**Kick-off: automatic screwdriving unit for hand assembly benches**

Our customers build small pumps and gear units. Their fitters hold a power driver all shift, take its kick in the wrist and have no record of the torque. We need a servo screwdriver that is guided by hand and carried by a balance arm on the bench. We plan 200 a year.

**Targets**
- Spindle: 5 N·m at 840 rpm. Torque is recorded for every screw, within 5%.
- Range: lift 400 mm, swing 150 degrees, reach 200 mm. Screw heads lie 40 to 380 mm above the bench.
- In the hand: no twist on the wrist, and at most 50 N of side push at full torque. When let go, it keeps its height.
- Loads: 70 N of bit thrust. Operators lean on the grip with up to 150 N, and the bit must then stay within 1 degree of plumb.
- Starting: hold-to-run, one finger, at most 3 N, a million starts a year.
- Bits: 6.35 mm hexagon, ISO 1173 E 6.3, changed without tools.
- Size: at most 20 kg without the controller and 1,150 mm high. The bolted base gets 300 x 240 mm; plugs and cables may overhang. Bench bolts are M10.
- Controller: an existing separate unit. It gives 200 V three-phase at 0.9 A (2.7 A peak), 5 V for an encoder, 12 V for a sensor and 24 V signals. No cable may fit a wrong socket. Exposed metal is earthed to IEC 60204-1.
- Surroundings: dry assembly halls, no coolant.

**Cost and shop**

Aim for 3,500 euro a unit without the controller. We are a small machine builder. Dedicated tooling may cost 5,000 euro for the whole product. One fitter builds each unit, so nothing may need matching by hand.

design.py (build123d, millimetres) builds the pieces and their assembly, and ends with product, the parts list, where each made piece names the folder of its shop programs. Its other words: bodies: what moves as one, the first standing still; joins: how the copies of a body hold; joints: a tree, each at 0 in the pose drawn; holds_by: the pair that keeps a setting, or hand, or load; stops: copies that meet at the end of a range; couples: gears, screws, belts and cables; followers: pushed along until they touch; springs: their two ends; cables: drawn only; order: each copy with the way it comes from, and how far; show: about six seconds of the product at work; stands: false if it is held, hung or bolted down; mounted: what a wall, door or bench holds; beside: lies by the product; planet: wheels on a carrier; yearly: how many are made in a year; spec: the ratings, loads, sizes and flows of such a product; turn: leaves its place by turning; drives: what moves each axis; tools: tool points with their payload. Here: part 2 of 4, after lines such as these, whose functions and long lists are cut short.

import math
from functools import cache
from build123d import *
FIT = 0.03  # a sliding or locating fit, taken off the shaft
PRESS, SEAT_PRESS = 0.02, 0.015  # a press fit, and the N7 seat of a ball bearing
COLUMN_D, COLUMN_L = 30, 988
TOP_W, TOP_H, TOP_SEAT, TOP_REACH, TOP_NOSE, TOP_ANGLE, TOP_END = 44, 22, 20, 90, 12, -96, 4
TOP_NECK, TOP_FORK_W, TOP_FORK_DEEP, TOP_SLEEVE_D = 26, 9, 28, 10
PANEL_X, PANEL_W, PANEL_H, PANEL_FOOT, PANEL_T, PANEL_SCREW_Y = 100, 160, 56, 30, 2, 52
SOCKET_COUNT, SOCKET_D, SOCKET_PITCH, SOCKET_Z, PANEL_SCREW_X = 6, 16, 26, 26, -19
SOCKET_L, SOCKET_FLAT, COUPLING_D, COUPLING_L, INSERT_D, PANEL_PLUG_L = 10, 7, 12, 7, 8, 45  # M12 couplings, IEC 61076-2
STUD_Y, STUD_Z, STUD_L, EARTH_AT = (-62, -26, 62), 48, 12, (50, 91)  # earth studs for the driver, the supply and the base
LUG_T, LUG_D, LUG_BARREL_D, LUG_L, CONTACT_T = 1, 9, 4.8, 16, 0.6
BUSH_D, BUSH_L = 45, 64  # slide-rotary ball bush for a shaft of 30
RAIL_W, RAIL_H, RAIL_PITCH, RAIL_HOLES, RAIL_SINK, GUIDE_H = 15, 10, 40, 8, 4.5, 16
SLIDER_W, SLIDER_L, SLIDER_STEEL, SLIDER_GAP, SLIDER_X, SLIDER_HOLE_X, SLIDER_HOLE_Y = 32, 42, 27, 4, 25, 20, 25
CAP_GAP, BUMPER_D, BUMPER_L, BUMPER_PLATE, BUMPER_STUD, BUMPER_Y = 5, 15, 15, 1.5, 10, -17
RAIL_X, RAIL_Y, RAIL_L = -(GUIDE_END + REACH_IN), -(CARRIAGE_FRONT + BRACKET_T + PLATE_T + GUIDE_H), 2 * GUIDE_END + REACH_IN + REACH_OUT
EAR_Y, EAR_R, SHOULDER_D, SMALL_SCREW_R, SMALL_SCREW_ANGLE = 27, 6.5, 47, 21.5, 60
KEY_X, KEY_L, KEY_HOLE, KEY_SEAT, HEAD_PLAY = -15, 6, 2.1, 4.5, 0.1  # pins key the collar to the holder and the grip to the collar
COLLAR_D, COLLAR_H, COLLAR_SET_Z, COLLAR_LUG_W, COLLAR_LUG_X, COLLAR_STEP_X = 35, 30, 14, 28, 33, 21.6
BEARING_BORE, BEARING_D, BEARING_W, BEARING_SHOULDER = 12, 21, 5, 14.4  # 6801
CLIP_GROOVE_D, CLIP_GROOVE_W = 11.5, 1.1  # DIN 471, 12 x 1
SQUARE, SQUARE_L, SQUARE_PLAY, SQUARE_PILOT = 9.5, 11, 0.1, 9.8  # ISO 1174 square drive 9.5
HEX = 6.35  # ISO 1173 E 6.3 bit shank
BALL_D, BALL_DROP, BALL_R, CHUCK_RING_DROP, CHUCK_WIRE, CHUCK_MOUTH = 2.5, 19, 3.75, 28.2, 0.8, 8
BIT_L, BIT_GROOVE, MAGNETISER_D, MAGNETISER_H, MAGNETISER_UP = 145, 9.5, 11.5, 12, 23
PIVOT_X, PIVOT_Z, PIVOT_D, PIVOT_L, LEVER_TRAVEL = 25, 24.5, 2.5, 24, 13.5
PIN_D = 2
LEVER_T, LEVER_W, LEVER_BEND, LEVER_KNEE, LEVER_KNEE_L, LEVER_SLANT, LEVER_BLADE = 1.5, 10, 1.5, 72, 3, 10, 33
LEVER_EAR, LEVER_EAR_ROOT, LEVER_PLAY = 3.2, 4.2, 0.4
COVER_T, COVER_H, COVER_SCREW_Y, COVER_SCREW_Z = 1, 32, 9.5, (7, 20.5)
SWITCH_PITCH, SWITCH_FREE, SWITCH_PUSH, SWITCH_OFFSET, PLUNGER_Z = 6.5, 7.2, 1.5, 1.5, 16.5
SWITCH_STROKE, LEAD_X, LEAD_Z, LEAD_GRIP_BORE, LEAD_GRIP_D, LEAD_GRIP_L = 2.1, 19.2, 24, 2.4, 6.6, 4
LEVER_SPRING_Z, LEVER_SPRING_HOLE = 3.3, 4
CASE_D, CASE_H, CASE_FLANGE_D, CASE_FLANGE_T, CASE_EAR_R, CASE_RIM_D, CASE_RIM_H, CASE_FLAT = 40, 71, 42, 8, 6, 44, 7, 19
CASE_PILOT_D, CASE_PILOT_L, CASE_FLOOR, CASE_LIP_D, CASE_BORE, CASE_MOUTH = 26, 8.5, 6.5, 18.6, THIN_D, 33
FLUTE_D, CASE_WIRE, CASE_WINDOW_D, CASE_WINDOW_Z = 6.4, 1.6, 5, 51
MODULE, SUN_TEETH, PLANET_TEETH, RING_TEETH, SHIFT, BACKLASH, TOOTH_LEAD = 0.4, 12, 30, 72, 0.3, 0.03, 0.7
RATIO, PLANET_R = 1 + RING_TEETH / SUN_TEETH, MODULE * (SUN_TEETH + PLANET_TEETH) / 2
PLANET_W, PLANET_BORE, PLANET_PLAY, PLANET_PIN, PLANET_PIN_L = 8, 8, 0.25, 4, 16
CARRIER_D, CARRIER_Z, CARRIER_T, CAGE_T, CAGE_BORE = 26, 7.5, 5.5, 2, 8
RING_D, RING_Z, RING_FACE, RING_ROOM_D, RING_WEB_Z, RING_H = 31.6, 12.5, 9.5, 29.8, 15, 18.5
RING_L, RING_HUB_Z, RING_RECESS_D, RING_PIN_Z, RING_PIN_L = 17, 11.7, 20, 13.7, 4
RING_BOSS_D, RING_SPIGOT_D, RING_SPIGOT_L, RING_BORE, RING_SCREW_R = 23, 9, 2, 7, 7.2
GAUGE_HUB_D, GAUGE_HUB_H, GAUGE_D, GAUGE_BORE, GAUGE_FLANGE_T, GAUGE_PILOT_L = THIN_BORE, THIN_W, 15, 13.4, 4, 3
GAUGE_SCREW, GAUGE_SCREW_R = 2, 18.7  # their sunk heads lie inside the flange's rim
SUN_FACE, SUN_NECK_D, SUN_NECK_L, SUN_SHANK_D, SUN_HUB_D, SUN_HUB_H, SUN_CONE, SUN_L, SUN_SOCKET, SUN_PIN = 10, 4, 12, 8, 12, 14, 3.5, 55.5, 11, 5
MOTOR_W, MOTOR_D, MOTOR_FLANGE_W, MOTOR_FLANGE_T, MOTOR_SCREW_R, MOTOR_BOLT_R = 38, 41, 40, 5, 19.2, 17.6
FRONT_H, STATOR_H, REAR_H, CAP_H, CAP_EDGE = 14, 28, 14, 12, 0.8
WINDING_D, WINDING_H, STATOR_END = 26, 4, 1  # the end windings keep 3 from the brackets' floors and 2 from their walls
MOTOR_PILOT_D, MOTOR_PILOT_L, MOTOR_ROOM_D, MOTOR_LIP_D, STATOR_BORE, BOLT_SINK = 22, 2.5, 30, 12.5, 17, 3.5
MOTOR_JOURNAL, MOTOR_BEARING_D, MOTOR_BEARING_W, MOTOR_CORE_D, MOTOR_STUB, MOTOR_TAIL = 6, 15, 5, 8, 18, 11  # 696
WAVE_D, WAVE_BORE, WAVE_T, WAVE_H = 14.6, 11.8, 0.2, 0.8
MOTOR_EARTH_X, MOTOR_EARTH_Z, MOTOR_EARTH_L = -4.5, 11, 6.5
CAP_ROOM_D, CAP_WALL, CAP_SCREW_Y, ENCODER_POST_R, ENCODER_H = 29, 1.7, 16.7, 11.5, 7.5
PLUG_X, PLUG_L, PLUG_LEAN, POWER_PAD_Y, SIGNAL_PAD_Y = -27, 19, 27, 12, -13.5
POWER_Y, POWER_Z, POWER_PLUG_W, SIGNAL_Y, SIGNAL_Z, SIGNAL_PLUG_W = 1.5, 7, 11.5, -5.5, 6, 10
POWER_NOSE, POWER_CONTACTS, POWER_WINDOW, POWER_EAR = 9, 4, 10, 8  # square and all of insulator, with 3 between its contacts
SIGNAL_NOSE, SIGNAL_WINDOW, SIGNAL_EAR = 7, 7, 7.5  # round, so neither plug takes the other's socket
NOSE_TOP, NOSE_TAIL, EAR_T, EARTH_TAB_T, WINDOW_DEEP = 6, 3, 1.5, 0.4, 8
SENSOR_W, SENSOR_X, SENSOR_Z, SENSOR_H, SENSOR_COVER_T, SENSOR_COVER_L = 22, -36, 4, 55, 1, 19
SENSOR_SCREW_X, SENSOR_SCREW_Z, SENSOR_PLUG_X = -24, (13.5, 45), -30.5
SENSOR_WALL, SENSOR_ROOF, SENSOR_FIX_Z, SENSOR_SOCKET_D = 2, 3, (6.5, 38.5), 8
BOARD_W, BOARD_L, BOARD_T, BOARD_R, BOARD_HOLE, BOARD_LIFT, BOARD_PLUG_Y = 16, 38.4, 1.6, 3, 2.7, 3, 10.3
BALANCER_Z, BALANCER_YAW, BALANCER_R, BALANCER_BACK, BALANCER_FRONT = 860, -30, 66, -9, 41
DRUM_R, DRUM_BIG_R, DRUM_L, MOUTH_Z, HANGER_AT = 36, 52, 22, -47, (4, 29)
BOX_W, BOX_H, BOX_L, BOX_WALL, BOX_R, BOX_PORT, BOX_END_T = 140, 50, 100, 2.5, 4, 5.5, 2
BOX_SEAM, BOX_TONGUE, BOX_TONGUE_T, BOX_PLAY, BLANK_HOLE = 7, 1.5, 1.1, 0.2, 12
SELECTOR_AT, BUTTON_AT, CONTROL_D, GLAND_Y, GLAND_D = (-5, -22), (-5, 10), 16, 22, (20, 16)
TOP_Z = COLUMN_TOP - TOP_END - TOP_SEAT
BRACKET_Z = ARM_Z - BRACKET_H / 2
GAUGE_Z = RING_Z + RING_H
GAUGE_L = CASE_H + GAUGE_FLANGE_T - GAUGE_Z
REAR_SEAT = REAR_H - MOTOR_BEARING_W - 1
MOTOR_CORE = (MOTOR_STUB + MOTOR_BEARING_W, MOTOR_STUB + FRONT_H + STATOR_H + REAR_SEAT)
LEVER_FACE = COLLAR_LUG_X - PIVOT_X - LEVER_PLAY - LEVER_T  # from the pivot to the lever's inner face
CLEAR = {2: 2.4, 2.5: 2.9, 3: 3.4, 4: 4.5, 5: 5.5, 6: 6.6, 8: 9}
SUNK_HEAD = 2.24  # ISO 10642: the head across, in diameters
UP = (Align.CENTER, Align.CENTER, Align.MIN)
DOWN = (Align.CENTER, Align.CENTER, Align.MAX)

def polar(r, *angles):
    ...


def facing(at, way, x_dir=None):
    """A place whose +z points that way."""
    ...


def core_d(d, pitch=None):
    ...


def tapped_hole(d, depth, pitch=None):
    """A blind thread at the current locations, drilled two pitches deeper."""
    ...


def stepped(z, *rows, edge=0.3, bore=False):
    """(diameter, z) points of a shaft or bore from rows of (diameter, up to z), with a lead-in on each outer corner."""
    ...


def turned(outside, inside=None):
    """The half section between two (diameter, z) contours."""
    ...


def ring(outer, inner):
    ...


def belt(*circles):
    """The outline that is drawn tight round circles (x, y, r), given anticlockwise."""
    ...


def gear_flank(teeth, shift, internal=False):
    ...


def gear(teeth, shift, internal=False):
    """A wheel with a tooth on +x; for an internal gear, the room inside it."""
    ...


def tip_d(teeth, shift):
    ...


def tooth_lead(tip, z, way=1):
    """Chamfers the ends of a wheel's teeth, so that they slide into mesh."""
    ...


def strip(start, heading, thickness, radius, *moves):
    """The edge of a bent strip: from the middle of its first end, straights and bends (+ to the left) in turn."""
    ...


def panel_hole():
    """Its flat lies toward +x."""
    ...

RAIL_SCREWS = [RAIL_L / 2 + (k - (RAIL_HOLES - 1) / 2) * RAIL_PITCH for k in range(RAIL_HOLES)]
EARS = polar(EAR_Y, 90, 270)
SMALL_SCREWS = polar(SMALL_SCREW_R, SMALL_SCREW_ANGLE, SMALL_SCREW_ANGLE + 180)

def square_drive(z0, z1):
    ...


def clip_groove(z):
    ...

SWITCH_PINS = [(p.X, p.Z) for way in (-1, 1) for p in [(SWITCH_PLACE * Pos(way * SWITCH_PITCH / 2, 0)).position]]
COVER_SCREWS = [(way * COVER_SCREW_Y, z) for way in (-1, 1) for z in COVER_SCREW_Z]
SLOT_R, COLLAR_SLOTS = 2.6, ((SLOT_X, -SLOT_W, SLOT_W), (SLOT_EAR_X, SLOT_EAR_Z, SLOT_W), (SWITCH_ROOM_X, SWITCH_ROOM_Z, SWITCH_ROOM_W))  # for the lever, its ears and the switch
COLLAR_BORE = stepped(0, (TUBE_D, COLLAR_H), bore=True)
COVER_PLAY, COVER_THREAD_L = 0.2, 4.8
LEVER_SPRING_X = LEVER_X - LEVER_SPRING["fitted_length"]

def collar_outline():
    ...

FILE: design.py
def make_switch_collar():
    with BuildPart() as collar:
        extrude(collar_outline(), amount=COLLAR_H, dir=(0, 0, 1))
        revolve(turned(COLLAR_BORE), mode=Mode.SUBTRACT)
        for x, z, wide in COLLAR_SLOTS:
            with BuildSketch(Plane.YZ.offset(x)):
                with Locations((0, z + COLLAR_H)):
                    RectangleRounded(wide, 2 * COLLAR_H, SLOT_R)
            extrude(amount=COLLAR_LUG_X, mode=Mode.SUBTRACT)
        with Locations(facing((LEVER_SPRING_X, 0, LEVER_SPRING_Z), (1, 0, 0))):
            Cylinder(LEVER_SPRING_HOLE / 2, COLLAR_LUG_X, align=UP, mode=Mode.SUBTRACT)
        with Locations(*[facing((COLLAR_LUG_X, y, z), (1, 0, 0)) for y, z in COVER_SCREWS]):
            tapped_hole(2.5, COVER_THREAD_L)
        with Locations(facing((PIVOT_X, 0, PIVOT_Z), (0, -1, 0))):
            Hole(PIVOT_D / 2 - PRESS / 2)
        with Locations(*[facing((x, 0, z), (0, -1, 0)) for x, z in SWITCH_PINS]):  # through, so that the pins can be driven out
            Hole(PIN_D / 2 - PRESS / 2)
        with Locations((KEY_X, 0, 0), (KEY_X, 0, COLLAR_H)):
            Hole(PIN_D / 2 - PRESS / 2, KEY_SEAT)
        with Locations(facing((0, 0, COLLAR_SET_Z), (0, -1, 0))):
            Hole(4 / 2)
    return collar.part


PIN_PASS, PIN_EYE = PIVOT_D + 0.3, PIVOT_D + 0.2
COVER_LEG = COLLAR_LUG_X - COLLAR_STEP_X - COVER_T
COVER_WEB = COLLAR_LUG_W - 4 * COVER_T


def make_switch_cover():
    with BuildPart() as cover:
        extrude(strip((COLLAR_STEP_X, (COVER_T - COLLAR_LUG_W) / 2), 0, COVER_T, COVER_T, COVER_LEG, 90, COVER_WEB, 90, COVER_LEG), amount=COVER_H, dir=(0, 0, 1))
        with Locations(*[facing((COLLAR_LUG_X + COVER_T, y, z), (1, 0, 0)) for y, z in COVER_SCREWS]):
            Hole(CLEAR[2.5] / 2, 2 * COVER_T)
        with Locations(facing((PIVOT_X, 0, PIVOT_Z), (0, -1, 0))):
            Hole(PIN_PASS / 2)
    return cover.part


LEVER_TOP, LEVER_LEG = -0.5, PIVOT_Z  # from the pivot
LEVER_MOVES = (LEVER_LEG, -LEVER_KNEE, LEVER_KNEE_L, LEVER_KNEE + LEVER_SLANT, LEVER_BLADE)
LEVER_WEB = LEVER_W - 2 * (LEVER_BEND + LEVER_T)
LEVER_RELIEF = 1.5


def lever_ear():
    """One ear from the side, the pivot at the origin."""
    root = LEVER_FACE - LEVER_BEND
    with BuildSketch() as ear:
        Polygon((root, LEVER_TOP - LEVER_EAR_ROOT), (root, LEVER_TOP), (root - 1.5, LEVER_TOP), (root - 1.5, LEVER_EAR), (-LEVER_EAR, LEVER_EAR), (-LEVER_EAR, LEVER_TOP - LEVER_EAR_ROOT), align=None)
        fillet(ear.vertices().filter_by_position(Axis.X, -LEVER_EAR - 1, 0), 2)
        Circle(PIN_EYE / 2, mode=Mode.SUBTRACT)
    return ear.sketch


def make_lever():  # the pivot is the y axis; pressed, the blade's tip is over the grip, which takes a hard squeeze
    back, bent = LEVER_FACE + LEVER_T / 2, LEVER_BEND + LEVER_T / 2
    with BuildPart() as lever:
        with BuildSketch(Plane.XZ):
            add(strip((back, LEVER_TOP), -90, LEVER_T, LEVER_BEND, *LEVER_MOVES))
        extrude(amount=LEVER_W / 2, both=True)
        with Locations(*[(back, way * (LEVER_WEB + LEVER_W) / 2, LEVER_TOP) for way in (-1, 1)]):  # relief under the ears
            Box(2 * LEVER_T, LEVER_W, LEVER_EAR_ROOT + LEVER_RELIEF, align=DOWN, mode=Mode.SUBTRACT)
        channel = strip((back - bent - 1, (LEVER_T - LEVER_W) / 2), 0, LEVER_T, LEVER_BEND, 1, 90, LEVER_WEB, 90, 1)
        extrude(Pos(Z=LEVER_TOP) * channel, amount=LEVER_EAR_ROOT, dir=(0, 0, -1))
        for y in (LEVER_W / 2 - LEVER_T, -LEVER_W / 2):
            extrude(Plane.XZ.offset(-y) * lever_ear(), amount=LEVER_T, dir=(0, 1, 0))
    return lever.part


# ---------------------------------------------------------------- driver

MOTOR_SCREWS, GAUGE_SCREWS = polar(MOTOR_SCREW_R, 135, 315), polar(GAUGE_SCREW_R, 30, 210)
MOTOR_BOLTS = polar(MOTOR_BOLT_R, 45, 225)
RING_SCREWS, RING_DOWELS = polar(RING_SCREW_R, 0, 90, 180, 270), polar(RING_SCREW_R, 45, 225)
PLANET_ANGLES = (0, 120, 240)
PLANETS = polar(PLANET_R, *PLANET_ANGLES)
CAP_SCREWS, ENCODER_POSTS = polar(CAP_SCREW_Y, 90, 270), polar(ENCODER_POST_R, 135, 315)
CASE_TAPER = 4
CASE_RING_Z = -BEARING_W - CASE_WIRE
CASE_BODY = [(CASE_D, CASE_FLANGE_T), (CASE_D, CASE_H - CASE_RIM_H - CASE_TAPER), (CASE_RIM_D, CASE_H - CASE_RIM_H), (CASE_RIM_D, CASE_H - 0.3), (CASE_RIM_D - 0.6, CASE_H)]
CASE_PILOT = stepped(-CASE_PILOT_L, (CASE_PILOT_D - FIT, 0), (CASE_D, CASE_FLANGE_T))[:3]
CASE_INSIDE = stepped(-CASE_PILOT_L, (BEARING_D, BEARING_W), (CASE_LIP_D, CASE_FLOOR), (CASE_BORE, GAUGE_Z + GAUGE_HUB_H + 1), (CASE_MOUTH, CASE_H), bore=True)
CASE_FLAT_TOP = SENSOR_Z + SENSOR_H + 1
CASE_THREAD_L, CASE_FLUTE_FLOOR, CASE_FLUTE_R = 5, 18.4, 1.6


def case_flange():
    with BuildSketch() as flange:
        add(belt((0, 0, CASE_FLANGE_D / 2), (*SMALL_SCREWS[0], 3.2), (0, EAR_Y, CASE_EAR_R), (0, 0, CASE_FLANGE_D / 2), (*SMALL_SCREWS[1], 3.2), (0, -EAR_Y, CASE_EAR_R)))
    return flange.sketch


def make_gear_case():
    with BuildPart() as case:
        extrude(case_flange(), amount=CASE_FLANGE_T, dir=(0, 0, 1))
        revolve(turned(CASE_BODY))
        revolve(turned(CASE_PILOT))
        revolve(turned(CASE_INSIDE), mode=Mode.SUBTRACT)
        extrude(Pos(Z=CASE_RING_Z) * ring(BEARING_D + CASE_WIRE, CASE_LIP_D), amount=CASE_WIRE, mode=Mode.SUBTRACT)
        with Locations((-CASE_FLAT - 5, 0)):  # seat of the sensor box
            Box(10, CASE_RIM_D, CASE_FLAT_TOP, align=UP, mode=Mode.SUBTRACT)
        for x, y in SMALL_SCREWS:  # the flutes run out through the rim, for the small screws and their driver
            with BuildSketch(Plane(origin=(0, 0, CASE_FLANGE_T), x_dir=(0, 0, 1), z_dir=(x, y, 0)).offset(CASE_FLUTE_FLOOR)):
                with Locations((CASE_H / 2, 0)):
                    RectangleRounded(CASE_H, FLUTE_D, CASE_FLUTE_R)
            extrude(amount=5, mode=Mode.SUBTRACT)
        for spots, d in ((EARS, 5), (SMALL_SCREWS, 3)):
            with Locations(*spots):
                Hole(CLEAR[d] / 2, CASE_FLANGE_T)
        for spots, d in ((MOTOR_SCREWS, 3), (GAUGE_SCREWS, GAUGE_SCREW)):
            with Locations(*[(x, y, CASE_H) for x, y in spots]):
                tapped_hole(d, CASE_THREAD_L)
        for z, d in ((CASE_WINDOW_Z, CASE_WINDOW_D), *[(SENSOR_Z + z, 2.5) for z in SENSOR_FIX_Z]):
            with Locations(facing((-CASE_FLAT, 0, z), (-1, 0, 0))):
                Hole(d / 2, 5)
    return case.part


CARRIER_SQUARE = -BEARING_W - 3
CARRIER = stepped(CARRIER_SQUARE - SQUARE_L, (BEARING_BORE, BEARING_W), (BEARING_SHOULDER, CARRIER_Z), (CARRIER_D, CARRIER_Z + CARRIER_T))
SUN_ROOM_D, SUN_ROOM = 7, 1.5


def make_carrier():
    with BuildPart() as carrier:
        revolve(turned(CARRIER))
        clip_groove(-BEARING_W - CLIP_GROOVE_W)
        square_drive(CARRIER_SQUARE - SQUARE_L, CARRIER_SQUARE)
        with Locations((0, 0, CARRIER_Z + CARRIER_T)):
            Hole(SUN_ROOM_D / 2, SUN_ROOM)
            with Locations(*PLANETS):
                Hole(PLANET_PIN / 2 - PRESS / 2)
    return carrier.part


def make_carrier_plate():
    with BuildPart() as plate:
        extrude(ring(CARRIER_D, CAGE_BORE), amount=CAGE_T)
        with Locations(*PLANETS):
            Hole(PLANET_PIN / 2 - PRESS / 2)
    return plate.part


PLANET_INSIDE = stepped(0, (PLANET_BORE - SEAT_PRESS, PLANET_W), bore=True)


def make_planet():
    with BuildPart() as planet:
        extrude(gear(PLANET_TEETH, -SHIFT), amount=PLANET_W, dir=(0, 0, 1))
        for z, way in ((0, 1), (PLANET_W, -1)):
            tooth_lead(tip_d(PLANET_TEETH, -SHIFT), z, way)
        revolve(turned(PLANET_INSIDE), mode=Mode.SUBTRACT)
    return planet.part


SUN_SHANK = [*stepped(SUN_FACE - 1, (SUN_NECK_D, SUN_FACE + SUN_NECK_L), (SUN_SHANK_D, SUN_L))[:-2], (SUN_SHANK_D, SUN_L - SUN_HUB_H - SUN_CONE), (SUN_HUB_D, SUN_L - SUN_HUB_H), *stepped(0, (SUN_HUB_D, SUN_L))[2:]]
SUN_BORE_L = SUN_SOCKET + 2


def make_sun_shaft():
    with BuildPart() as sun:
        revolve(turned(SUN_SHANK))
        extrude(gear(SUN_TEETH, SHIFT), amount=SUN_FACE, dir=(0, 0, 1))
        tooth_lead(tip_d(SUN_TEETH, SHIFT), 0)
        with Locations((0, 0, SUN_L)):
            Hole(MOTOR_JOURNAL / 2, SUN_BORE_L)
        with Locations(facing((0, 0, SUN_L - SUN_PIN), (1, 0, 0))):
            Hole(PIN_D / 2 - PRESS / 2)
    return sun.part


RING = stepped(0, (RING_D, RING_L), edge=0.2)
RING_TIP_D = 2 * gear_flank(RING_TEETH, -SHIFT, True)[0][0]
RING_INSIDE = [(RING_TIP_D + 2 * TOOTH_LEAD, 0), (RING_TIP_D, TOOTH_LEAD), *stepped(0, (RING_TIP_D, RING_FACE), (RING_ROOM_D, RING_L), edge=0, bore=True)[1:]]
RING_PHASE = 180 / RING_TEETH
RING_PINS = [facing((way * RING_D / 2, 0, RING_PIN_Z), (-way, 0, 0)) for way in (-1, 1)]


def make_ring_gear():  # open at both ends for its broach; it floats in the case; 30 HRC as sold, for 400 MPa on its flanks at 5 N m
    with BuildPart() as wheel:
        revolve(turned(RING, RING_INSIDE))
        extrude(Rot(Z=RING_PHASE) * gear(RING_TEETH, -SHIFT, True), amount=RING_FACE, dir=(0, 0, 1), mode=Mode.SUBTRACT)
        with Locations(RING_PINS[0]):
            Hole(PIN_D / 2)
    return wheel.part


RING_HUB = stepped(RING_HUB_Z, (RING_ROOM_D - FIT, RING_L), (RING_D, RING_H - 0.5), (RING_BOSS_D, RING_H), (RING_SPIGOT_D - FIT, RING_H + RING_SPIGOT_L), edge=0.2)
RING_HUB_INSIDE = stepped(RING_HUB_Z, (RING_RECESS_D, RING_WEB_Z), (RING_BORE, RING_H + RING_SPIGOT_L), edge=0, bore=True)
RING_DOWEL_HOLE = PIN_D + FIT  # the spigot centres the hub, so its dowels only clock it and back up the screws


def make_ring_hub():  # it hangs the ring gear on the strain tube; its two cross pins bear 140 N each
    with BuildPart() as hub:
        revolve(turned(RING_HUB, RING_HUB_INSIDE))
        with Locations(RING_PINS[0]):
            Hole(PIN_D / 2 - PRESS / 2)
        for spots, d in ((RING_SCREWS, CLEAR[2.5]), (RING_DOWELS, RING_DOWEL_HOLE)):
            with Locations(*spots):
                Hole(d / 2)
    return hub.part


GAUGE_THIN = (GAUGE_HUB_H + 2, GAUGE_L - GAUGE_FLANGE_T - GAUGE_PILOT_L)
GAUGE = stepped(0, (GAUGE_HUB_D, GAUGE_HUB_H), (RING_BOSS_D, GAUGE_THIN[0]), (GAUGE_D, GAUGE_THIN[1]), (CASE_MOUTH - FIT, GAUGE_L - GAUGE_FLANGE_T), (CASE_RIM_D, GAUGE_L))
GAUGE_FLOOR = GAUGE_THIN[0] - 0.5
GAUGE_INSIDE = stepped(0, (RING_SPIGOT_D, GAUGE_FLOOR), (GAUGE_BORE, GAUGE_L - MOTOR_PILOT_L - 0.5), (MOTOR_PILOT_D, GAUGE_L), bore=True)
GAUGE_INSIDE[2:4] = [(RING_SPIGOT_D, GAUGE_FLOOR)]  # nothing enters from the floor
GAUGE_THREAD_L, GAUGE_DOWEL_L = 5.3, 4.5


def make_strain_tube():  # its thin wall twists with the ring gear's reaction
    with BuildPart() as tube:
        revolve(turned(GAUGE, GAUGE_INSIDE))
        with Locations(*[facing((x, y, 0), (0, 0, -1)) for x, y in RING_SCREWS]):
            tapped_hole(2.5, GAUGE_THREAD_L)
        with Locations(*RING_DOWELS):
            Hole(PIN_D / 2 - PRESS / 2, GAUGE_DOWEL_L)
        with Locations(*[(x, y, GAUGE_L) for x, y in MOTOR_SCREWS]):
            Hole(CLEAR[3] / 2, GAUGE_FLANGE_T)
        with Locations(*[(x, y, GAUGE_L) for x, y in GAUGE_SCREWS]):
            CounterSinkHole(CLEAR[GAUGE_SCREW] / 2, SUNK_HEAD * GAUGE_SCREW / 2, GAUGE_FLANGE_T, 90)
    return tube.part


def motor_outline(wide=MOTOR_W, d=MOTOR_D, fluted=True, pad=None):
    """With pad, the flat toward -x runs on to that y, as a socket's seat."""
    with BuildSketch() as outline:
        if pad:
            add(belt((0, 0, d / 2), (-wide / 2, pad, 1)))
        else:
            Circle(d / 2)
        Rectangle(wide, wide, mode=Mode.INTERSECT)
        if fluted:
            for angle in (135, 315):
                with Locations(*polar(MOTOR_SCREW_R + FLUTE_D / 2, angle)):
                    SlotCenterToCenter(FLUTE_D, FLUTE_D, rotation=angle, mode=Mode.SUBTRACT)
    return outline.sketch


FRONT_SEAT = MOTOR_BEARING_W + 1
FRONT_INSIDE = stepped(-MOTOR_PILOT_L, (MOTOR_LIP_D, -WAVE_H), (MOTOR_BEARING_D, FRONT_SEAT), (MOTOR_ROOM_D, FRONT_H), bore=True)
FRONT_THREAD_L = 8
REAR_INSIDE = stepped(0, (MOTOR_ROOM_D, REAR_SEAT), (MOTOR_BEARING_D - SEAT_PRESS, REAR_H - 1), (MOTOR_LIP_D, REAR_H), bore=True)
REAR_THREAD_L, POWER_THREAD_L, CAP_THREAD_L = 4.6, 4.2, 5.8
POWER_SEAT, SIGNAL_SEAT = (facing((-MOTOR_W / 2, y, z), (-1, 0, 0), (0, *polar(1, 270 - PLUG_LEAN)[0])) for y, z in ((POWER_Y, POWER_Z), (SIGNAL_Y, SIGNAL_Z)))
POWER_SCREWS, SIGNAL_SCREWS = ([seat * Pos(0, way * ear) for way in (-1, 1)] for seat, ear in ((POWER_SEAT, POWER_EAR), (SIGNAL_SEAT, SIGNAL_EAR)))


def make_front_bracket():
    with BuildPart() as bracket:
        extrude(motor_outline(MOTOR_FLANGE_W, CASE_RIM_D, False), amount=MOTOR_FLANGE_T)
        extrude(motor_outline(), amount=FRONT_H)
        revolve(turned(stepped(-MOTOR_PILOT_L, (MOTOR_PILOT_D - FIT, 0), (MOTOR_W, 1))[:3]))
        revolve(turned(FRONT_INSIDE), mode=Mode.SUBTRACT)
        with Locations(*MOTOR_SCREWS):
            Hole(CLEAR[3] / 2, MOTOR_FLANGE_T)
        with Locations(*[(x, y, FRONT_H) for x, y in MOTOR_BOLTS]):
            tapped_hole(3, FRONT_THREAD_L)
    return bracket.part


def bolt_pockets():
    with BuildSketch() as pockets:
        for angle in (45, 225):
            with Locations(*polar(MOTOR_BOLT_R + FLUTE_D / 2, angle)):
                SlotCenterToCenter(FLUTE_D, FLUTE_D, rotation=angle)
    return pockets.sketch


def make_rear_bracket():
    with BuildPart() as bracket:
        extrude(motor_outline(pad=POWER_PAD_Y), amount=REAR_H, dir=(0, 0, 1))
        revolve(turned(REAR_INSIDE), mode=Mode.SUBTRACT)
        extrude(Pos(Z=REAR_H) * bolt_pockets(), amount=-BOLT_SINK, mode=Mode.SUBTRACT)
        with Locations(*MOTOR_BOLTS):
            Hole(CLEAR[3] / 2)
        with Locations(*[(x, y, REAR_H) for x, y in CAP_SCREWS + ENCODER_POSTS]):
            tapped_hole(2, REAR_THREAD_L)
        with Locations(POWER_SEAT):  # the seat is left bare, for the socket's earth tab
            Cylinder(POWER_WINDOW / 2, WINDOW_DEEP, align=DOWN, mode=Mode.SUBTRACT)
        with Locations(*POWER_SCREWS):
            tapped_hole(2, POWER_THREAD_L)
        with Locations(facing((MOTOR_EARTH_X, MOTOR_W / 2, MOTOR_EARTH_Z), (0, 1, 0))):  # earth, on a land that is left bare
            tapped_hole(4, MOTOR_EARTH_L)
    return bracket.part


def make_encoder_cap():
    with BuildPart() as cap:
        extrude(motor_outline(pad=SIGNAL_PAD_Y), amount=CAP_H, dir=(0, 0, 1))
        chamfer(cap.edges().group_by(Axis.Z)[-1], CAP_EDGE)
        Cylinder(CAP_ROOM_D / 2, CAP_H - CAP_WALL, align=UP, mode=Mode.SUBTRACT)
        with Locations(*CAP_SCREWS):
            Hole(CLEAR[2] / 2)
        with Locations(SIGNAL_SEAT):
            Cylinder(SIGNAL_WINDOW / 2, WINDOW_DEEP, align=DOWN, mode=Mode.SUBTRACT)
        with Locations(*SIGNAL_SCREWS):
            tapped_hole(2, CAP_THREAD_L)
    return cap.part


SHAFT_PIN_Z = SUN_SOCKET - SUN_PIN
MOTOR_SHAFT = stepped(0, (MOTOR_JOURNAL, MOTOR_CORE[0]), (MOTOR_CORE_D, MOTOR_CORE[1]), (MOTOR_JOURNAL, MOTOR_CORE[1] + MOTOR_TAIL))


def make_rotor_shaft():
    with BuildPart() as shaft:
        revolve(turned(MOTOR_SHAFT))
        with Locations(facing((0, 0, SHAFT_PIN_Z), (1, 0, 0))):
            Hole(PIN_D / 2)
    return shaft.part


SENSOR_DEEP = -CASE_FLAT - SENSOR_X
SENSOR_BOX_W, SENSOR_ROOM_R, SENSOR_EDGE_R, SENSOR_SOCKET_PITCH = SENSOR_W - COVER_PLAY, 3.1, 1.5, 0.75


def make_sensor_box():  # z = 0 at its foot, x = 0 on the gear case
    with BuildPart() as box:
        with BuildSketch() as outline:
            with Locations((-SENSOR_DEEP / 2, 0)):
                Rectangle(SENSOR_DEEP, SENSOR_BOX_W)
            fillet(outline.vertices().group_by(Axis.X)[0], SENSOR_EDGE_R)
        extrude(amount=SENSOR_H)
        with BuildSketch(Plane.YZ.offset(-SENSOR_WALL)):
            with Locations((0, (SENSOR_H + SENSOR_WALL - SENSOR_ROOF) / 2)):
                RectangleRounded(SENSOR_BOX_W - 2 * SENSOR_WALL, SENSOR_H - SENSOR_WALL - SENSOR_ROOF, SENSOR_ROOM_R)
        extrude(amount=-SENSOR_DEEP, mode=Mode.SUBTRACT)
        for z, d in ((CASE_WINDOW_Z - SENSOR_Z, CASE_WINDOW_D), *[(z, CLEAR[2.5]) for z in SENSOR_FIX_Z]):
            with Locations(facing((0, 0, z), (1, 0, 0))):
                Hole(d / 2, SENSOR_WALL)
        with Locations(*[facing((SENSOR_SCREW_X + CASE_FLAT, 0, z), (0, -1, 0)) for z in SENSOR_SCREW_Z]):
            Hole(2 / 2)
        with Locations((SENSOR_PLUG_X + CASE_FLAT, 0, SENSOR_H)):
            Hole(SENSOR_SOCKET_D / 2, SENSOR_ROOF)
    return box.part


SENSOR_NOTCH = (4, CASE_FLANGE_T - SENSOR_Z + 0.5)
SENSOR_LEG, SENSOR_WEB = SENSOR_COVER_L - SENSOR_COVER_T, SENSOR_W - 2 * SENSOR_COVER_T


def make_sensor_cover():
    start = (SENSOR_COVER_L - SENSOR_DEEP, (SENSOR_W + SENSOR_COVER_T) / 2)
    with BuildPart() as cover:
        extrude(strip(start, 180, SENSOR_COVER_T, SENSOR_COVER_T, SENSOR_LEG, 90, SENSOR_WEB, 90, SENSOR_LEG), amount=SENSOR_H, dir=(0, 0, 1))
        with Locations((0, 0, 0)):  # it clears the gear case's flange
            Box(2 * SENSOR_NOTCH[0], 2 * SENSOR_W, SENSOR_NOTCH[1], align=UP, mode=Mode.SUBTRACT)
        with Locations(*[facing((SENSOR_SCREW_X + CASE_FLAT, 0, z), (0, -1, 0)) for z in SENSOR_SCREW_Z]):
            Hole(CLEAR[2] / 2)
    return cover.part


BOARD_HOLES = [(0, way * (SENSOR_FIX_Z[1] - SENSOR_FIX_Z[0]) / 2) for way in (-1, 1)]


def make_amplifier_board():
    with BuildPart() as board:
        with BuildSketch():
            RectangleRounded(BOARD_W, BOARD_L, BOARD_R)
        extrude(amount=BOARD_T)
        with Locations(*BOARD_HOLES):
            Hole(BOARD_HOLE / 2)
    return board.part


# ---------------------------------------------------------------- switch box: a stock case with a sliding lid, which its supplier drills

BOX_PORTS = [(i * (BOX_W / 2 - BOX_PORT), BOX_H / 2 + j * (BOX_H / 2 - BOX_PORT)) for i in (-1, 1) for j in (-1, 1)]


def lid_section(play=0):
    wide, under = BOX_W - 2 * BOX_SEAM + 2 * play, BOX_H - BOX_WALL
    with BuildSketch() as section:
        with Locations((0, under)):
            Rectangle(wide, BOX_WALL + play, align=UP[1:])
            Rectangle(wide + 2 * BOX_TONGUE, BOX_TONGUE_T + play, align=UP[1:])
    return section.sketch


def box_section():
    with BuildSketch() as section:
        with Locations((0, BOX_H / 2)):
            RectangleRounded(BOX_W, BOX_H, BOX_R)
            RectangleRounded(BOX_W - 2 * BOX_WALL, BOX_H - 2 * BOX_WALL, BOX_R, mode=Mode.SUBTRACT)
        with Locations(*BOX_PORTS):
            Circle(BOX_PORT - 1.5)
            Circle(core_d(4) / 2, mode=Mode.SUBTRACT)
        add(lid_section(BOX_PLAY), mode=Mode.SUBTRACT)
    return section.sketch


BOX_THREAD_L, SIDE_HOLES = 10, [(-GLAND_Y, GLAND_D[0] + 0.5), (0, BLANK_HOLE), (GLAND_Y, GLAND_D[1] + 0.5)]


def make_switch_box():
    with BuildPart() as box:
        extrude(Plane.XZ * box_section(), amount=BOX_L / 2, both=True)
        with Locations(*[facing((x, way * BOX_L / 2, z), (0, way, 0)) for x, z in BOX_PORTS for way in (-1, 1)]):
            Hole(4 / 2, BOX_THREAD_L)
        for y, d in SIDE_HOLES:
            with Locations(facing((BOX_W / 2, y, BOX_H / 2), (1, 0, 0))):
                Hole(d / 2, BOX_WALL)
    return box.part


def make_box_lid():
    with BuildPart() as lid:
        extrude(Plane.XZ * lid_section(), amount=BOX_L / 2, both=True)
        for at in (SELECTOR_AT, BUTTON_AT):
            extrude(Pos(*at, BOX_H) * panel_hole(), amount=-BOX_WALL, mode=Mode.SUBTRACT)
    return lid.part


def make_box_end():
    with BuildPart() as end:
        with BuildSketch():
            with Locations((0, BOX_H / 2)):
                RectangleRounded(BOX_W, BOX_H, BOX_R)
        extrude(amount=BOX_END_T)
        with Locations(*BOX_PORTS):
            Hole(CLEAR[4] / 2)
    return end.part


# ---------------------------------------------------------------- standard parts

def key_socket(z, across, depth):
    with BuildSketch(Plane.XY.offset(z)) as socket:
        RegularPolygon(across / 2, 6, major_radius=False)
    extrude(socket.sketch, amount=-depth, mode=Mode.SUBTRACT)


def shank(d, length, top=0):
    return [(0.76 * d, -length), (d, 0.12 * d - length), (d, top)]


@cache
def make_cap_screw(d, length):  # ISO 4762
    head, key = {2: (3.8, 1.5), 2.5: (4.5, 2), 3: (5.5, 2.5), 4: (7, 3), 5: (8.5, 4), 6: (10, 5)}[d]
    with BuildPart() as screw:
        revolve(turned([*shank(d, length), (head, 0), (head, 0.9 * d), (0.91 * head, d)]))
        key_socket(d, key, 0.55 * d)
    return screw.part


@cache
def make_button_screw(d, length):  # ISO 7380
    head, high, key = {2.5: (4.7, 1.4, 1.5), 3: (5.7, 1.65, 2), 4: (7.6, 2.2, 2.5)}[d]
    with BuildPart() as screw:
        revolve(turned([*shank(d, length), (head, 0), (head, 0.15 * high), (0.91 * head, 0.4 * high), (0.42 * head, high)]))
        key_socket(high, key, 0.6 * high)
    return screw.part


@cache
def make_pan_screw(length):  # ISO 7045 M2
    with BuildPart() as screw:
        revolve(turned([*shank(2, length), (4, 0), (4, 0.7), (2.4, 1.6)]))
        with Locations((0, 0, 1.6), Location((0, 0, 1.6), (0, 0, 90))):
            Box(2, 0.5, 0.9, align=DOWN, mode=Mode.SUBTRACT)
    return screw.part

@cache
def make_sunk_screw(d, length):  # ISO 10642
    with BuildPart() as screw:
        revolve(turned([*shank(d, length, -0.62 * d), (SUNK_HEAD * d, 0)]))
        key_socket(0, {2: 1.3, 3: 2, 5: 3, 8: 5}[d], 0.44 * d)
    return screw.part


@cache
def make_set_screw(d, length):  # ISO 4026
    with BuildPart() as screw:
        revolve(turned(shank(d, length)))
        key_socket(0, d / 2, 0.39 * length)
    return screw.part


@cache
def make_ring(bore, d, high):  # washers and spacers
    with BuildPart() as part:
        extrude(ring(d, bore), amount=high)
    return part.part


@cache
def make_outer_ring(bore, d, high):
    with BuildPart() as part:
        revolve(turned(stepped(0, (d, high)), stepped(0, (bore + 0.32 * (d - bore) + 0.1, high), edge=0)))
    return part.part


@cache
def make_inner_ring(bore, d, high):
    with BuildPart() as part:
        revolve(turned(stepped(0, (round(bore + 0.32 * (d - bore), 1), high), edge=0), stepped(0, (bore, high), bore=True)))
    return part.part


@cache
def make_pin(d, length):
    with BuildPart() as pin:
        revolve(turned(stepped(0, (d, length), edge=d / 10)))
    return pin.part


def make_ball():
    with BuildPart() as ball:
        Sphere(BALL_D / 2)
    return ball.part


def make_wire_ring(d, wire, gap=None):  # DIN 7993
    with BuildPart() as part:
        Torus(d / 2, wire / 2)
        with Locations((d / 2, 0)):
            Box(d / 2, gap or 2 * wire, 2 * wire, mode=Mode.SUBTRACT)
    return part.part


def make_circlip(groove=CLIP_GROOVE_D, wide=2.1, lug=1.6, thick=1):  # DIN 471
    with BuildPart() as clip:
        with BuildSketch():
            with Locations((-0.4, 0)):
                Circle(groove / 2 + wide - 0.4)
            with Locations(*[(groove / 2 + 0.9 * lug, way * (lug + 0.3)) for way in (-1, 1)]):
                Circle(lug)
                Circle(lug / 2, mode=Mode.SUBTRACT)
            Circle(groove / 2, mode=Mode.SUBTRACT)
            with Locations((groove / 2 + 1, 0)):
                Rectangle(8, 0.8, mode=Mode.SUBTRACT)
        extrude(amount=thick)
    return clip.part


def make_bush():  # its ball cage turns in the shell, so it rolls both along and round the column
    with BuildPart() as bush:
        revolve(turned(stepped(0, (BUSH_D, BUSH_L)), stepped(0, (COLUMN_D + 0.04, BUSH_L), edge=0)))
    return bush.part


def make_buffer_stud():  # the buffer's plate stands on z = 0
    with BuildPart() as stud:
        revolve(turned([*shank(4, BUMPER_STUD), (BUMPER_D, 0), (BUMPER_D, BUMPER_PLATE)]))
    return stud.part


def make_stop_buffer():
    with BuildPart() as rubber:
        with Locations((0, 0, BUMPER_PLATE)):
            Cylinder(BUMPER_D / 2, BUMPER_L - BUMPER_PLATE, align=UP)
        fillet(rubber.edges().group_by(Axis.Z)[-1], 1)
    return rubber.part


def rail_section(play=0):
    wide, waist = RAIL_W / 2 + play, 6.3 + play
    side = [(wide, -play), (wide, 4.5), (waist, 5.8), (waist, 6.8), (wide, 8), (wide, RAIL_H - 0.5 + play), (wide - 0.5, RAIL_H + play)]
    with BuildSketch(Plane.YZ) as section:
        Polygon(*side, *[(-y, z) for y, z in side[::-1]], align=None)
    return section.sketch


def make_rail():
    with BuildPart() as rail:
        extrude(rail_section(), amount=RAIL_L, dir=(1, 0, 0))
        with Locations(*[(x, 0, RAIL_H) for x in RAIL_SCREWS]):
            CounterBoreHole(3.5 / 2, 6 / 2, RAIL_SINK)
    return rail.part


SLIDER_HOLES = [(i * SLIDER_HOLE_X / 2, j * SLIDER_HOLE_Y / 2) for i in (-1, 1) for j in (-1, 1)]


def make_ball_block():
    with BuildPart() as block:
        with Locations((0, 0, SLIDER_GAP)):
            Box(SLIDER_STEEL, SLIDER_W, GUIDE_H - SLIDER_GAP, align=UP)
            Box(SLIDER_L, SLIDER_W - 1, GUIDE_H - SLIDER_GAP - 0.6, align=UP)  # end caps and seals
        extrude(rail_section(0.02), amount=SLIDER_L, both=True, mode=Mode.SUBTRACT)
        with Locations(*[(x, y, GUIDE_H) for x, y in SLIDER_HOLES]):
            Hole(3 / 2, 4)
    return block.part


def make_bit():  # z = 0 at its upper end
    point, neck = 5, 14
    with BuildPart() as bit:
        with BuildSketch():
            RegularPolygon(HEX / 2, 6, major_radius=False, rotation=30)
        extrude(amount=neck - BIT_L)
        revolve(turned([(1.6, -BIT_L), (6, point - BIT_L), (6, neck - BIT_L)]))
        with Locations((0, 0, -BIT_GROOVE)):
            Torus(4.7 / 2 + 2.4, 2.4, mode=Mode.SUBTRACT)
        with Locations((0, 0, -BIT_L)):  # the flutes of the cross
            with PolarLocations(3.2, 4):
                Box(3.4, 3.4, 9, rotation=(0, 0, 45), align=UP, mode=Mode.SUBTRACT)
    return bit.part


def make_magnetiser():
    with BuildPart() as sleeve:
        revolve(turned(stepped(0, (MAGNETISER_D, MAGNETISER_H), edge=0.6)))
        with BuildSketch():
            RegularPolygon(HEX / 2, 6, major_radius=False, rotation=30)
        extrude(amount=MAGNETISER_H, mode=Mode.SUBTRACT)
        with PolarLocations(MAGNETISER_D / 2, 4, 45):
            Box(2, 1.2, MAGNETISER_H, align=UP, mode=Mode.SUBTRACT)
    return sleeve.part


def make_needle_bearing():  # HK0408
    with BuildPart() as cup:
        revolve(turned(stepped(0, (PLANET_BORE, PLANET_W)), stepped(0, (PLANET_PIN + 0.04, PLANET_W), edge=0)))
    return cup.part


def make_wave_washer(outer, bore, thick, high):  # three waves, at its working height
    wave = lambda d: Edge.make_spline([(*polar(d / 2, a)[0], (high - thick) / 2 * (1 + math.cos(math.radians(3 * a)))) for a in range(0, 360, 10)], periodic=True)
    with BuildPart() as washer:
        extrude(Face.make_surface_from_curves(wave(bore), wave(outer)), amount=thick, dir=(0, 0, 1))
    return washer.part


def make_stator():
    with BuildPart() as stack:
        extrude(motor_outline(), amount=STATOR_H)
        with Locations((0, 0, -STATOR_END)):  # the moulded ends centre the brackets
            Cylinder(MOTOR_ROOM_D / 2 - FIT / 2, STATOR_H + 2 * STATOR_END, align=UP)
        Hole(STATOR_BORE / 2)
        with Locations(*MOTOR_BOLTS):
            Hole(CLEAR[3] / 2)
    return stack.part


def make_winding():
    with BuildPart() as coils:
        extrude(ring(WINDING_D, STATOR_BORE + 2), amount=WINDING_H)
        fillet(coils.edges().group_by(Axis.Z)[-1], 1.5)
    return coils.part


def make_encoder():
    with BuildPart() as reader:
        with Locations(*ENCODER_POSTS):
            Cylinder(2, ENCODER_H, align=UP)
        with Locations((0, 0, ENCODER_H)):
            Cylinder(13.5, 1.2, align=DOWN)
        with Locations(*ENCODER_POSTS):
            Hole(CLEAR[2] / 2)
    return reader.part


def make_gauges():
    with BuildPart() as foil:
        extrude(ring(GAUGE_D + 0.5, GAUGE_D + 0.1), amount=9)
        with Locations((GAUGE_D / 2, 0)):
            Box(GAUGE_D * 0.9, GAUGE_D + 1, 9, align=UP, mode=Mode.SUBTRACT)
    return foil.part


def make_grommet():  # its neck points to -z
    with BuildPart() as grommet:
        revolve(turned([(CASE_WINDOW_D, -4.5), (CASE_WINDOW_D, 0), (7, 0), (7, 1)], stepped(-4.5, (2, 1), edge=0)))
    return grommet.part


def power_nose():
    with BuildSketch() as nose:
        RectangleRounded(POWER_NOSE, POWER_NOSE, 1.5)
        with Locations((POWER_NOSE / 2, 0)):  # the key
            Rectangle(2, 1.5, mode=Mode.SUBTRACT)
    return nose.sketch


def signal_nose():
    with BuildSketch() as nose:
        Circle(SIGNAL_NOSE / 2)
        with Locations((-SIGNAL_NOSE / 2, 0)):  # the key
            Rectangle(1.4, 1, mode=Mode.SUBTRACT)
    return nose.sketch


def make_earth_tab():  # it runs from the earth contact to a screw of the flange
    with BuildPart() as tab:
        with BuildSketch():
            add(belt((POWER_CONTACTS / 2, POWER_CONTACTS / 2, 0.8), (0, POWER_EAR, 2)))
            with Locations((0, POWER_EAR)):
                Circle(CLEAR[2] / 2, mode=Mode.SUBTRACT)
        extrude(amount=EARTH_TAB_T, dir=(0, 0, 1))
    return tab.part


def flanged_socket(nose, window, ear):
    """Its flange stands on z = 0; the leads' crimped contacts click into its tail before it is screwed down."""
    middle = (0, 0, window / 2 + 1.5)
    extrude(belt(middle, (0, ear, 2.2), middle, (0, -ear, 2.2)), amount=EAR_T, dir=(0, 0, 1))
    extrude(nose, amount=NOSE_TOP)
    Cylinder(window / 2 - 0.1, NOSE_TAIL, align=DOWN)
    with Locations((0, ear), (0, -ear)):
        Hole(CLEAR[2] / 2)


def make_motor_socket():
    tab = make_earth_tab()
    with BuildPart() as socket:
        flanged_socket(power_nose(), POWER_WINDOW, POWER_EAR)
        add(tab, mode=Mode.SUBTRACT)
        with Locations((0, 0, NOSE_TOP)):
            with GridLocations(POWER_CONTACTS, POWER_CONTACTS, 2, 2):
                Hole(0.5, 4)
    return socket.part


def make_encoder_socket():
    with BuildPart() as socket:
        flanged_socket(signal_nose(), SIGNAL_WINDOW, SIGNAL_EAR)
        with Locations(*[(x, y, NOSE_TOP) for x, y in [(0, 0), *polar(2, *range(30, 360, 60))]]):
            Hole(0.3, 3)
    return socket.part


PLUG_OUT = -PLUG_X - MOTOR_W / 2


def make_angled_plug(nose, wide):  # it sits on its socket along z, and its cable leaves along x
    with BuildPart() as plug:
        with Locations((0, 0, EAR_T)):
            Box(wide + 1, wide, PLUG_OUT + wide / 2 - EAR_T, align=UP)
        fillet(plug.edges().group_by(Axis.Z)[-1] + plug.edges().filter_by(Axis.Z), 2)
        with Locations(facing((0, 0, PLUG_OUT), (1, 0, 0))):
            Cylinder(wide / 2 - 0.6, PLUG_L - 5, align=UP)
            Cylinder(4, PLUG_L, align=UP)
        with Locations(facing((PLUG_L - 8, 0, PLUG_OUT), (1, 0, 0))):
            Cylinder(wide / 2 - 0.1, 2, align=UP)
        extrude(nose, amount=NOSE_TOP, mode=Mode.SUBTRACT)
    return plug.part


def make_sensor_socket():
    with BuildPart() as socket:
        revolve(turned([(SENSOR_SOCKET_D, -6), (SENSOR_SOCKET_D, 0), (10.5, 0), (10.5, 2), (7, 2), (7, 7)]))
    return socket.part


def make_sensor_plug():
    with BuildPart() as plug:
        revolve(turned(stepped(2, (10.5, 8), (9.4, 11), (9.8, 20), (7.5, 22), (9, 26))))
        Cylinder(7 / 2, 7, align=UP, mode=Mode.SUBTRACT)
    return plug.part


# The panel's sockets in their row: name, coding, poles, rating, and the angles of the keys
CODINGS = (("Panel", "S", 4, "630 V 12 A", (0, 150, 210)), ("Encoder panel", "A", 8, "30 V 2 A", (45,)), ("Sensor panel", "B", 5, "60 V 4 A", (135,)),
           ("Lever panel", "D", 4, "250 V 4 A", (60, 240)), ("Supply panel", "L", 5, "63 V 16 A", (90, 180)), ("Signal panel", "T", 4, "63 V 12 A", (270, 315)))


def coded_insert(keys, play=0):
    with BuildSketch() as insert:
        Circle(INSERT_D / 2 + play)
        for angle in keys:
            with Locations(*polar(INSERT_D / 2, angle)):
                Rectangle(2 - 2 * play, 1.4 - 2 * play, rotation=angle, mode=Mode.SUBTRACT)
    return insert.sketch


def panel_flat(z0, z1):
    """The flat on a thread of 16 that keys it in its hole."""
    with Locations((SOCKET_FLAT + 2, 0, z0)):
        Box(4, SOCKET_D, z1 - z0, align=UP, mode=Mode.SUBTRACT)


def make_panel_socket(k):
    _, _, poles, _, keys = CODINGS[k]
    floor = SOCKET_L - COUPLING_L - 1
    with BuildPart() as socket:
        revolve(turned([(14, -14), (14, -PANEL_T - 2), (19, -PANEL_T - 2), (19, -PANEL_T), (SOCKET_D, -PANEL_T), (SOCKET_D, SOCKET_L), (COUPLING_D, SOCKET_L), (COUPLING_D, floor)]))
        panel_flat(-PANEL_T, SOCKET_L)
        extrude(Pos(Z=floor) * coded_insert(keys), amount=COUPLING_L)
        with Locations((0, 0, floor + COUPLING_L)):
            with PolarLocations(2.2, poles):
                Hole(0.45, 5)
    return socket.part


def make_panel_plug(k):
    with BuildPart() as plug:
        revolve(turned(stepped(SOCKET_L - COUPLING_L, (COUPLING_D, SOCKET_L), (19, 19), (16, 34), (11, PANEL_PLUG_L), edge=0.6)))
        extrude(coded_insert(CODINGS[k][-1], 0.1), amount=SOCKET_L, mode=Mode.SUBTRACT)
    return plug.part


def make_stud():  # self-clinching, flush on z = 0
    with BuildPart() as stud:
        revolve(turned([(5, 0), (5, STUD_L - 0.6), (3.8, STUD_L)]))
    return stud.part


@cache
def make_panel_nut(d, across, high):
    with BuildPart() as nut:
        with BuildSketch():
            RegularPolygon(across / 2, 6, major_radius=False)
        extrude(amount=high)
        Hole(d / 2)
    return nut.part


def make_gland(d):
    with BuildPart() as gland:
        add(make_panel_nut(d, d + 4, 4))
        revolve(turned([(d, -9), (d, 7), (d + 3, 7), (d + 3, 1.1 * d), (0.7 * d, 1.5 * d)]))
        with Locations((0, 0, 7)):
            add(make_panel_nut(d, d + 4, 0.5 * d))
        Hole(0.22 * d)
    return gland.part


def make_blanking_plug():
    with BuildPart() as plug:
        revolve(turned([(BLANK_HOLE - 1, -8), (BLANK_HOLE + 0.7, -BOX_WALL - 0.6), (BLANK_HOLE + 0.7, -BOX_WALL), (BLANK_HOLE - 0.1, -BOX_WALL), (BLANK_HOLE - 0.1, 0), (15.5, 0), (15.5, 0.6), (9, 1.6)],
                       [(BLANK_HOLE - 2, -8), (BLANK_HOLE - 2, 0), (0, 0), (0, 1.6)]))
        with Locations((0, 0, -1), Location((0, 0, -1), (0, 0, 90))):  # four fingers
            Box(2 * BLANK_HOLE, 1.5, 8, align=DOWN, mode=Mode.SUBTRACT)
    return plug.part


def make_selector():
    with BuildPart() as switch:
        revolve(turned([(CONTROL_D - 2, -30), (CONTROL_D - 2, -10), (CONTROL_D, -10), (CONTROL_D, 0), (22, 0), (22, 3), (12, 3), (12, 9), (6, 9), (6, 16)]))
        panel_flat(-10, 0)
        with Locations((0, 0, 16)):
            Box(20, 6, 10, rotation=(0, 0, 45), align=UP)
    return switch.part


def make_selector_bezel():
    with BuildPart() as bezel:
        revolve(turned([(21, 3), (21, 6.5), (17, 9)], [(12, 3), (12, 9)]))
    return bezel.part


def make_button():
    with BuildPart() as switch:
        revolve(turned([(CONTROL_D - 2, -26), (CONTROL_D - 2, -10), (CONTROL_D, -10), (CONTROL_D, 0), (22, 0), (21, 1.5), (15, 1.5), (15, 2.2)]))
        panel_flat(-10, 0)
    return switch.part


def make_terminal_strip():  # its levers need no tool
    with BuildPart() as strip_:
        Box(16, 50, 11, align=UP)
        with Locations((0, 0, 11)):
            with GridLocations(8, 8, 2, 6):
                Box(7, 4, 2, align=UP)
    return strip_.part


@cache
def make_lug(bore):  # ring terminal, its barrel along x
    with BuildPart() as lug:
        with BuildSketch():
            Circle(LUG_D / 2)
            Rectangle(LUG_D + 1, 4, align=(Align.MIN, Align.CENTER))
            Circle(bore / 2, mode=Mode.SUBTRACT)
        extrude(amount=LUG_T)
        with Locations(facing((LUG_D, 0, LUG_BARREL_D / 2 + 0.1), (1, 0, 0))):
            Cylinder(LUG_BARREL_D / 2, LUG_L - LUG_D, align=UP)
    return lug.part


def make_microswitch():  # subminiature 12.8 x 6.5 x 5.8: the plunger points to +y
    with BuildPart() as case:
        with Locations((0, 1.75)):
            Box(12.8, 6.5, 5.8)
        chamfer(case.edges().filter_by(Axis.Z), 0.4)
        with Locations((0, -3.25)):
            with GridLocations(5.08, 1, 3, 1):
                Box(0.5, 3.5, 1.2)
        with GridLocations(SWITCH_PITCH, 1, 2, 1):
            Hole(PIN_D / 2)
        with Locations(facing((-SWITCH_OFFSET, 5, 0), (0, 1, 0))):
            Hole(0.85, SWITCH_STROKE + 1)
    return case.part


def make_plunger():
    with BuildPart() as plunger:
        with Locations(facing((-SWITCH_OFFSET, SWITCH_FREE, 0), (0, 1, 0))):
            Cylinder(0.8, SWITCH_STROKE + 1, align=DOWN)
        fillet(plunger.edges().group_by(Axis.Y)[-1], 0.3)
    return plunger.part


# ---------------------------------------------------------------- spring balancer, bought

def about_x(*points):
    """The half section through (x, radius) points."""
    with BuildSketch() as section:
        Polygon(*points, align=None)
    return section.sketch


BALANCER_LUGS = polar(BALANCER_R - 2, 0, 120, 240)


def make_balancer_case():
    back, front, r = BALANCER_BACK, BALANCER_FRONT, BALANCER_R
    with BuildPart() as case:
        revolve(about_x((back, 0), (back, 40), (back + 4, 47), (front - 14, r - 5), (front - 11, r), (front - 3, r), (front - 3, r + 1), (front, r + 1), (front, 0)), Axis.X)
        with BuildSketch(Plane.XY.offset(MOUTH_Z)):  # the rope guide
            with Locations((11, DRUM_R)):
                RectangleRounded(39, 18, 4)
        with BuildSketch(Plane.XY.offset(-10)):
            with Locations((12, DRUM_R)):
                RectangleRounded(43, 40, 4)
        loft()
        with Locations((*HANGER_AT, 28)):  # the hanger's boss, over the line of rope and weight
            Cylinder(9, 47, align=UP)
        with Locations(*[facing((front, y, z), (1, 0, 0)) for y, z in BALANCER_LUGS]):
            Cylinder(5, 10, align=DOWN)
        revolve(about_x((back + 3, 0), (back + 3, 39), (back + 6, 44), (front - 13, r - 8), (front - 10, r - 3), (front, r - 3), (front, 0)), Axis.X, mode=Mode.SUBTRACT)
        with BuildSketch(Plane.XY.offset(MOUTH_Z)):  # the mouth
            with Locations((11, DRUM_R)):
                RectangleRounded(32, 11, 3)
        extrude(amount=-MOUTH_Z - 15, mode=Mode.SUBTRACT)
        with Locations(facing((back, 0, 0), (1, 0, 0))):
            Hole(6, 4)
        with Locations((*HANGER_AT, 75)):
            Hole(4, 10)
    return case.part


def make_balancer_cover():
    front, r = BALANCER_FRONT, BALANCER_R
    with BuildPart() as cover:
        revolve(about_x((front, r - 3), (front, r + 1), (front + 3, r + 1), (front + 7, r - 6), (front + 9, 20), (front + 11, 14), (front + 11, 0), (front + 8, 0), (front + 8, 6), (front + 2, 6), (front + 2, 11), (front + 6, 14), (front + 4, r - 8)), Axis.X)
        with Locations(*[facing((front, y, z), (1, 0, 0)) for y, z in BALANCER_LUGS]):
            Cylinder(5, 4, align=UP)
            Cylinder(3.5, 7, align=UP)  # the heads of its three screws
    return cover.part


def make_balancer_spindle():  # with the ratchet wheel and the 6 mm key socket that set the preload
    with BuildPart() as spindle:
        with Locations(facing((BALANCER_BACK, 0, 0), (1, 0, 0))):
            Cylinder(6, BALANCER_FRONT - BALANCER_BACK + 8, align=UP)
            Cylinder(12, 4, align=DOWN)
            with PolarLocations(12, 6):
                Box(5, 5, 4, align=DOWN, mode=Mode.SUBTRACT)
        with BuildSketch(Plane.YZ.offset(BALANCER_BACK - 4)):
            RegularPolygon(3, 6, major_radius=False)
        extrude(amount=6, mode=Mode.SUBTRACT)
    return spindle.part


def make_balancer_drum():  # tapered and grooved
    turns, wide = 5, BALANCER_FRONT - 2
    grooves = [point for k in range(turns) for x, r in [(k * DRUM_L / turns, DRUM_R + k * (DRUM_BIG_R - DRUM_R) / turns)] for point in ((x - 2.2, r + 1), (x - 1.4, r - 1.4), (x + 1.4, r - 1.4))]
    with BuildPart() as drum:
        revolve(about_x((BALANCER_BACK + 3.2, 6.05), (BALANCER_BACK + 3.2, 10), (-4, 10), (-4, DRUM_R + 1), *grooves, (DRUM_L - 2, DRUM_BIG_R + 2), (wide, DRUM_BIG_R + 2), (wide, 10), (BALANCER_FRONT + 1.8, 10), (BALANCER_FRONT + 1.8, 6.05),
                        (wide - 2, 6.05), (wide - 2, DRUM_BIG_R - 5), (DRUM_L - 4, DRUM_BIG_R - 5), (0, DRUM_R - 6), (0, 6.05)), Axis.X)
    return drum.part


def make_balancer_spring():  # spiral strip, hooked to spindle and drum
    turns, inner, outer, thick = 7, 6, DRUM_BIG_R - 5.1, 0.8
    step = (outer - thick - inner) / (2 * turns)
    with BuildPart() as spring:
        with BuildSketch(Plane.YZ.offset(DRUM_L - 3)):
            with BuildLine():
                for off in (0, thick):
                    ends = [((-1) ** k * (inner + off + k * step), 0) for k in range(2 * turns + 1)]
                    for k, (a, b) in enumerate(zip(ends, ends[1:])):
                        TangentArc(a, b, tangent=(0, (-1) ** k))
                Line((inner, 0), (inner + thick, 0))
                Line((outer - thick, 0), (outer, 0))
            make_face()
        extrude(amount=BALANCER_FRONT - DRUM_L - 2)
    return spring.part


HANGER_L, HANGER_EYE = TOP_Z + TOP_H / 2 - BALANCER_Z - 65, 7


def make_balancer_hanger():  # z = 0 on the pin that it hangs from
    with BuildPart() as hanger:
        with Locations(Location((0, 0, TOP_SLEEVE_D / 2 - HANGER_EYE), (90, 0, 0))):
            Torus(HANGER_EYE + 3, 3)
        with Locations((0, 0, -HANGER_L)):
            Cylinder(4, HANGER_L + TOP_SLEEVE_D / 2 - 2 * HANGER_EYE - 4, align=UP)
    return hanger.part


SADDLE_R, HOOK_T, EYE_Z, EYE_R, THIMBLE_YAW = 8.5, 5, 41, 5.5, 60
HOOK_Z = BRACKET_Z + math.sqrt(SADDLE_R ** 2 - 3 ** 2)
THIMBLE_Z, THIMBLE_H, FERRULE_H, BUFFER_H = HOOK_Z + EYE_Z + 9.9, 14, 9, 18
BUFFER_TOP = THIMBLE_Z + THIMBLE_H + FERRULE_H + BUFFER_H


def make_hook():  # the origin is the middle of its saddle
    with BuildPart() as hook:
        with BuildSketch(Plane.XZ):
            with BuildLine():
                inner = ThreePointArc((-SADDLE_R, 0), (0, -SADDLE_R), (SADDLE_R, 0))
                Polyline(inner @ 1, (10, 9), (13, 9), (13.5, -1))
                outer = ThreePointArc((13.5, -1), (-1.5, -15.5), (-16, 0))
                Spline(outer @ 1, (-13, 13), (-5, 29), (-5, 35), tangents=[(0, 1), (0, 1)])
                Polyline((-5, 35), (5, 35), (9, 29), (4, 25))
                Spline((4, 25), (-6, 11), inner @ 0, tangents=[(-1, -1), (0, -1)])
            make_face()
            with Locations((0, EYE_Z)):
                Circle(EYE_R + 4)
                Circle(EYE_R, mode=Mode.SUBTRACT)
        extrude(amount=HOOK_T / 2, both=True)
    return hook.part


def make_latch():
    with BuildPart() as latch:
        with BuildSketch(Plane.XZ.offset(HOOK_T / 2)):
            Polygon((6, 31), (-4, 17), (2, 12), (10, 6), (13, 9), (12, 29), align=None)
            with Locations((3.5, 16)):
                Circle(1, mode=Mode.SUBTRACT)
        extrude(amount=0.8)
        with Locations(facing((7.5, -HOOK_T / 2, 28), (0, -1, 0))):
            Cylinder(1.8, 2, align=UP)
    return latch.part


def make_thimble():  # the rope's eye and its collar; the origin is the middle of the eye
    with BuildPart() as thimble:
        with BuildSketch(Plane.XZ):
            add(belt((0, 0, 9.5), (0, THIMBLE_H - 3, 4)))
            add(belt((0, 0, 6.3), (0, THIMBLE_H - 4, 0.8)), mode=Mode.SUBTRACT)
        extrude(amount=1.4, both=True)
        revolve(turned(stepped(THIMBLE_H, (17, THIMBLE_H + FERRULE_H), edge=0.5)))
    return thimble.part


def make_buffer():
    with BuildPart() as buffer:
        Cylinder(11.5, BUFFER_H, align=UP)
        fillet(buffer.edges().filter_by(GeomType.CIRCLE), 2)
        Hole(1.5)
    return buffer.part


# ---------------------------------------------------------------- harness

BUNDLE_D, TIE_T, TIE_W = 12, 0.8, 2.5
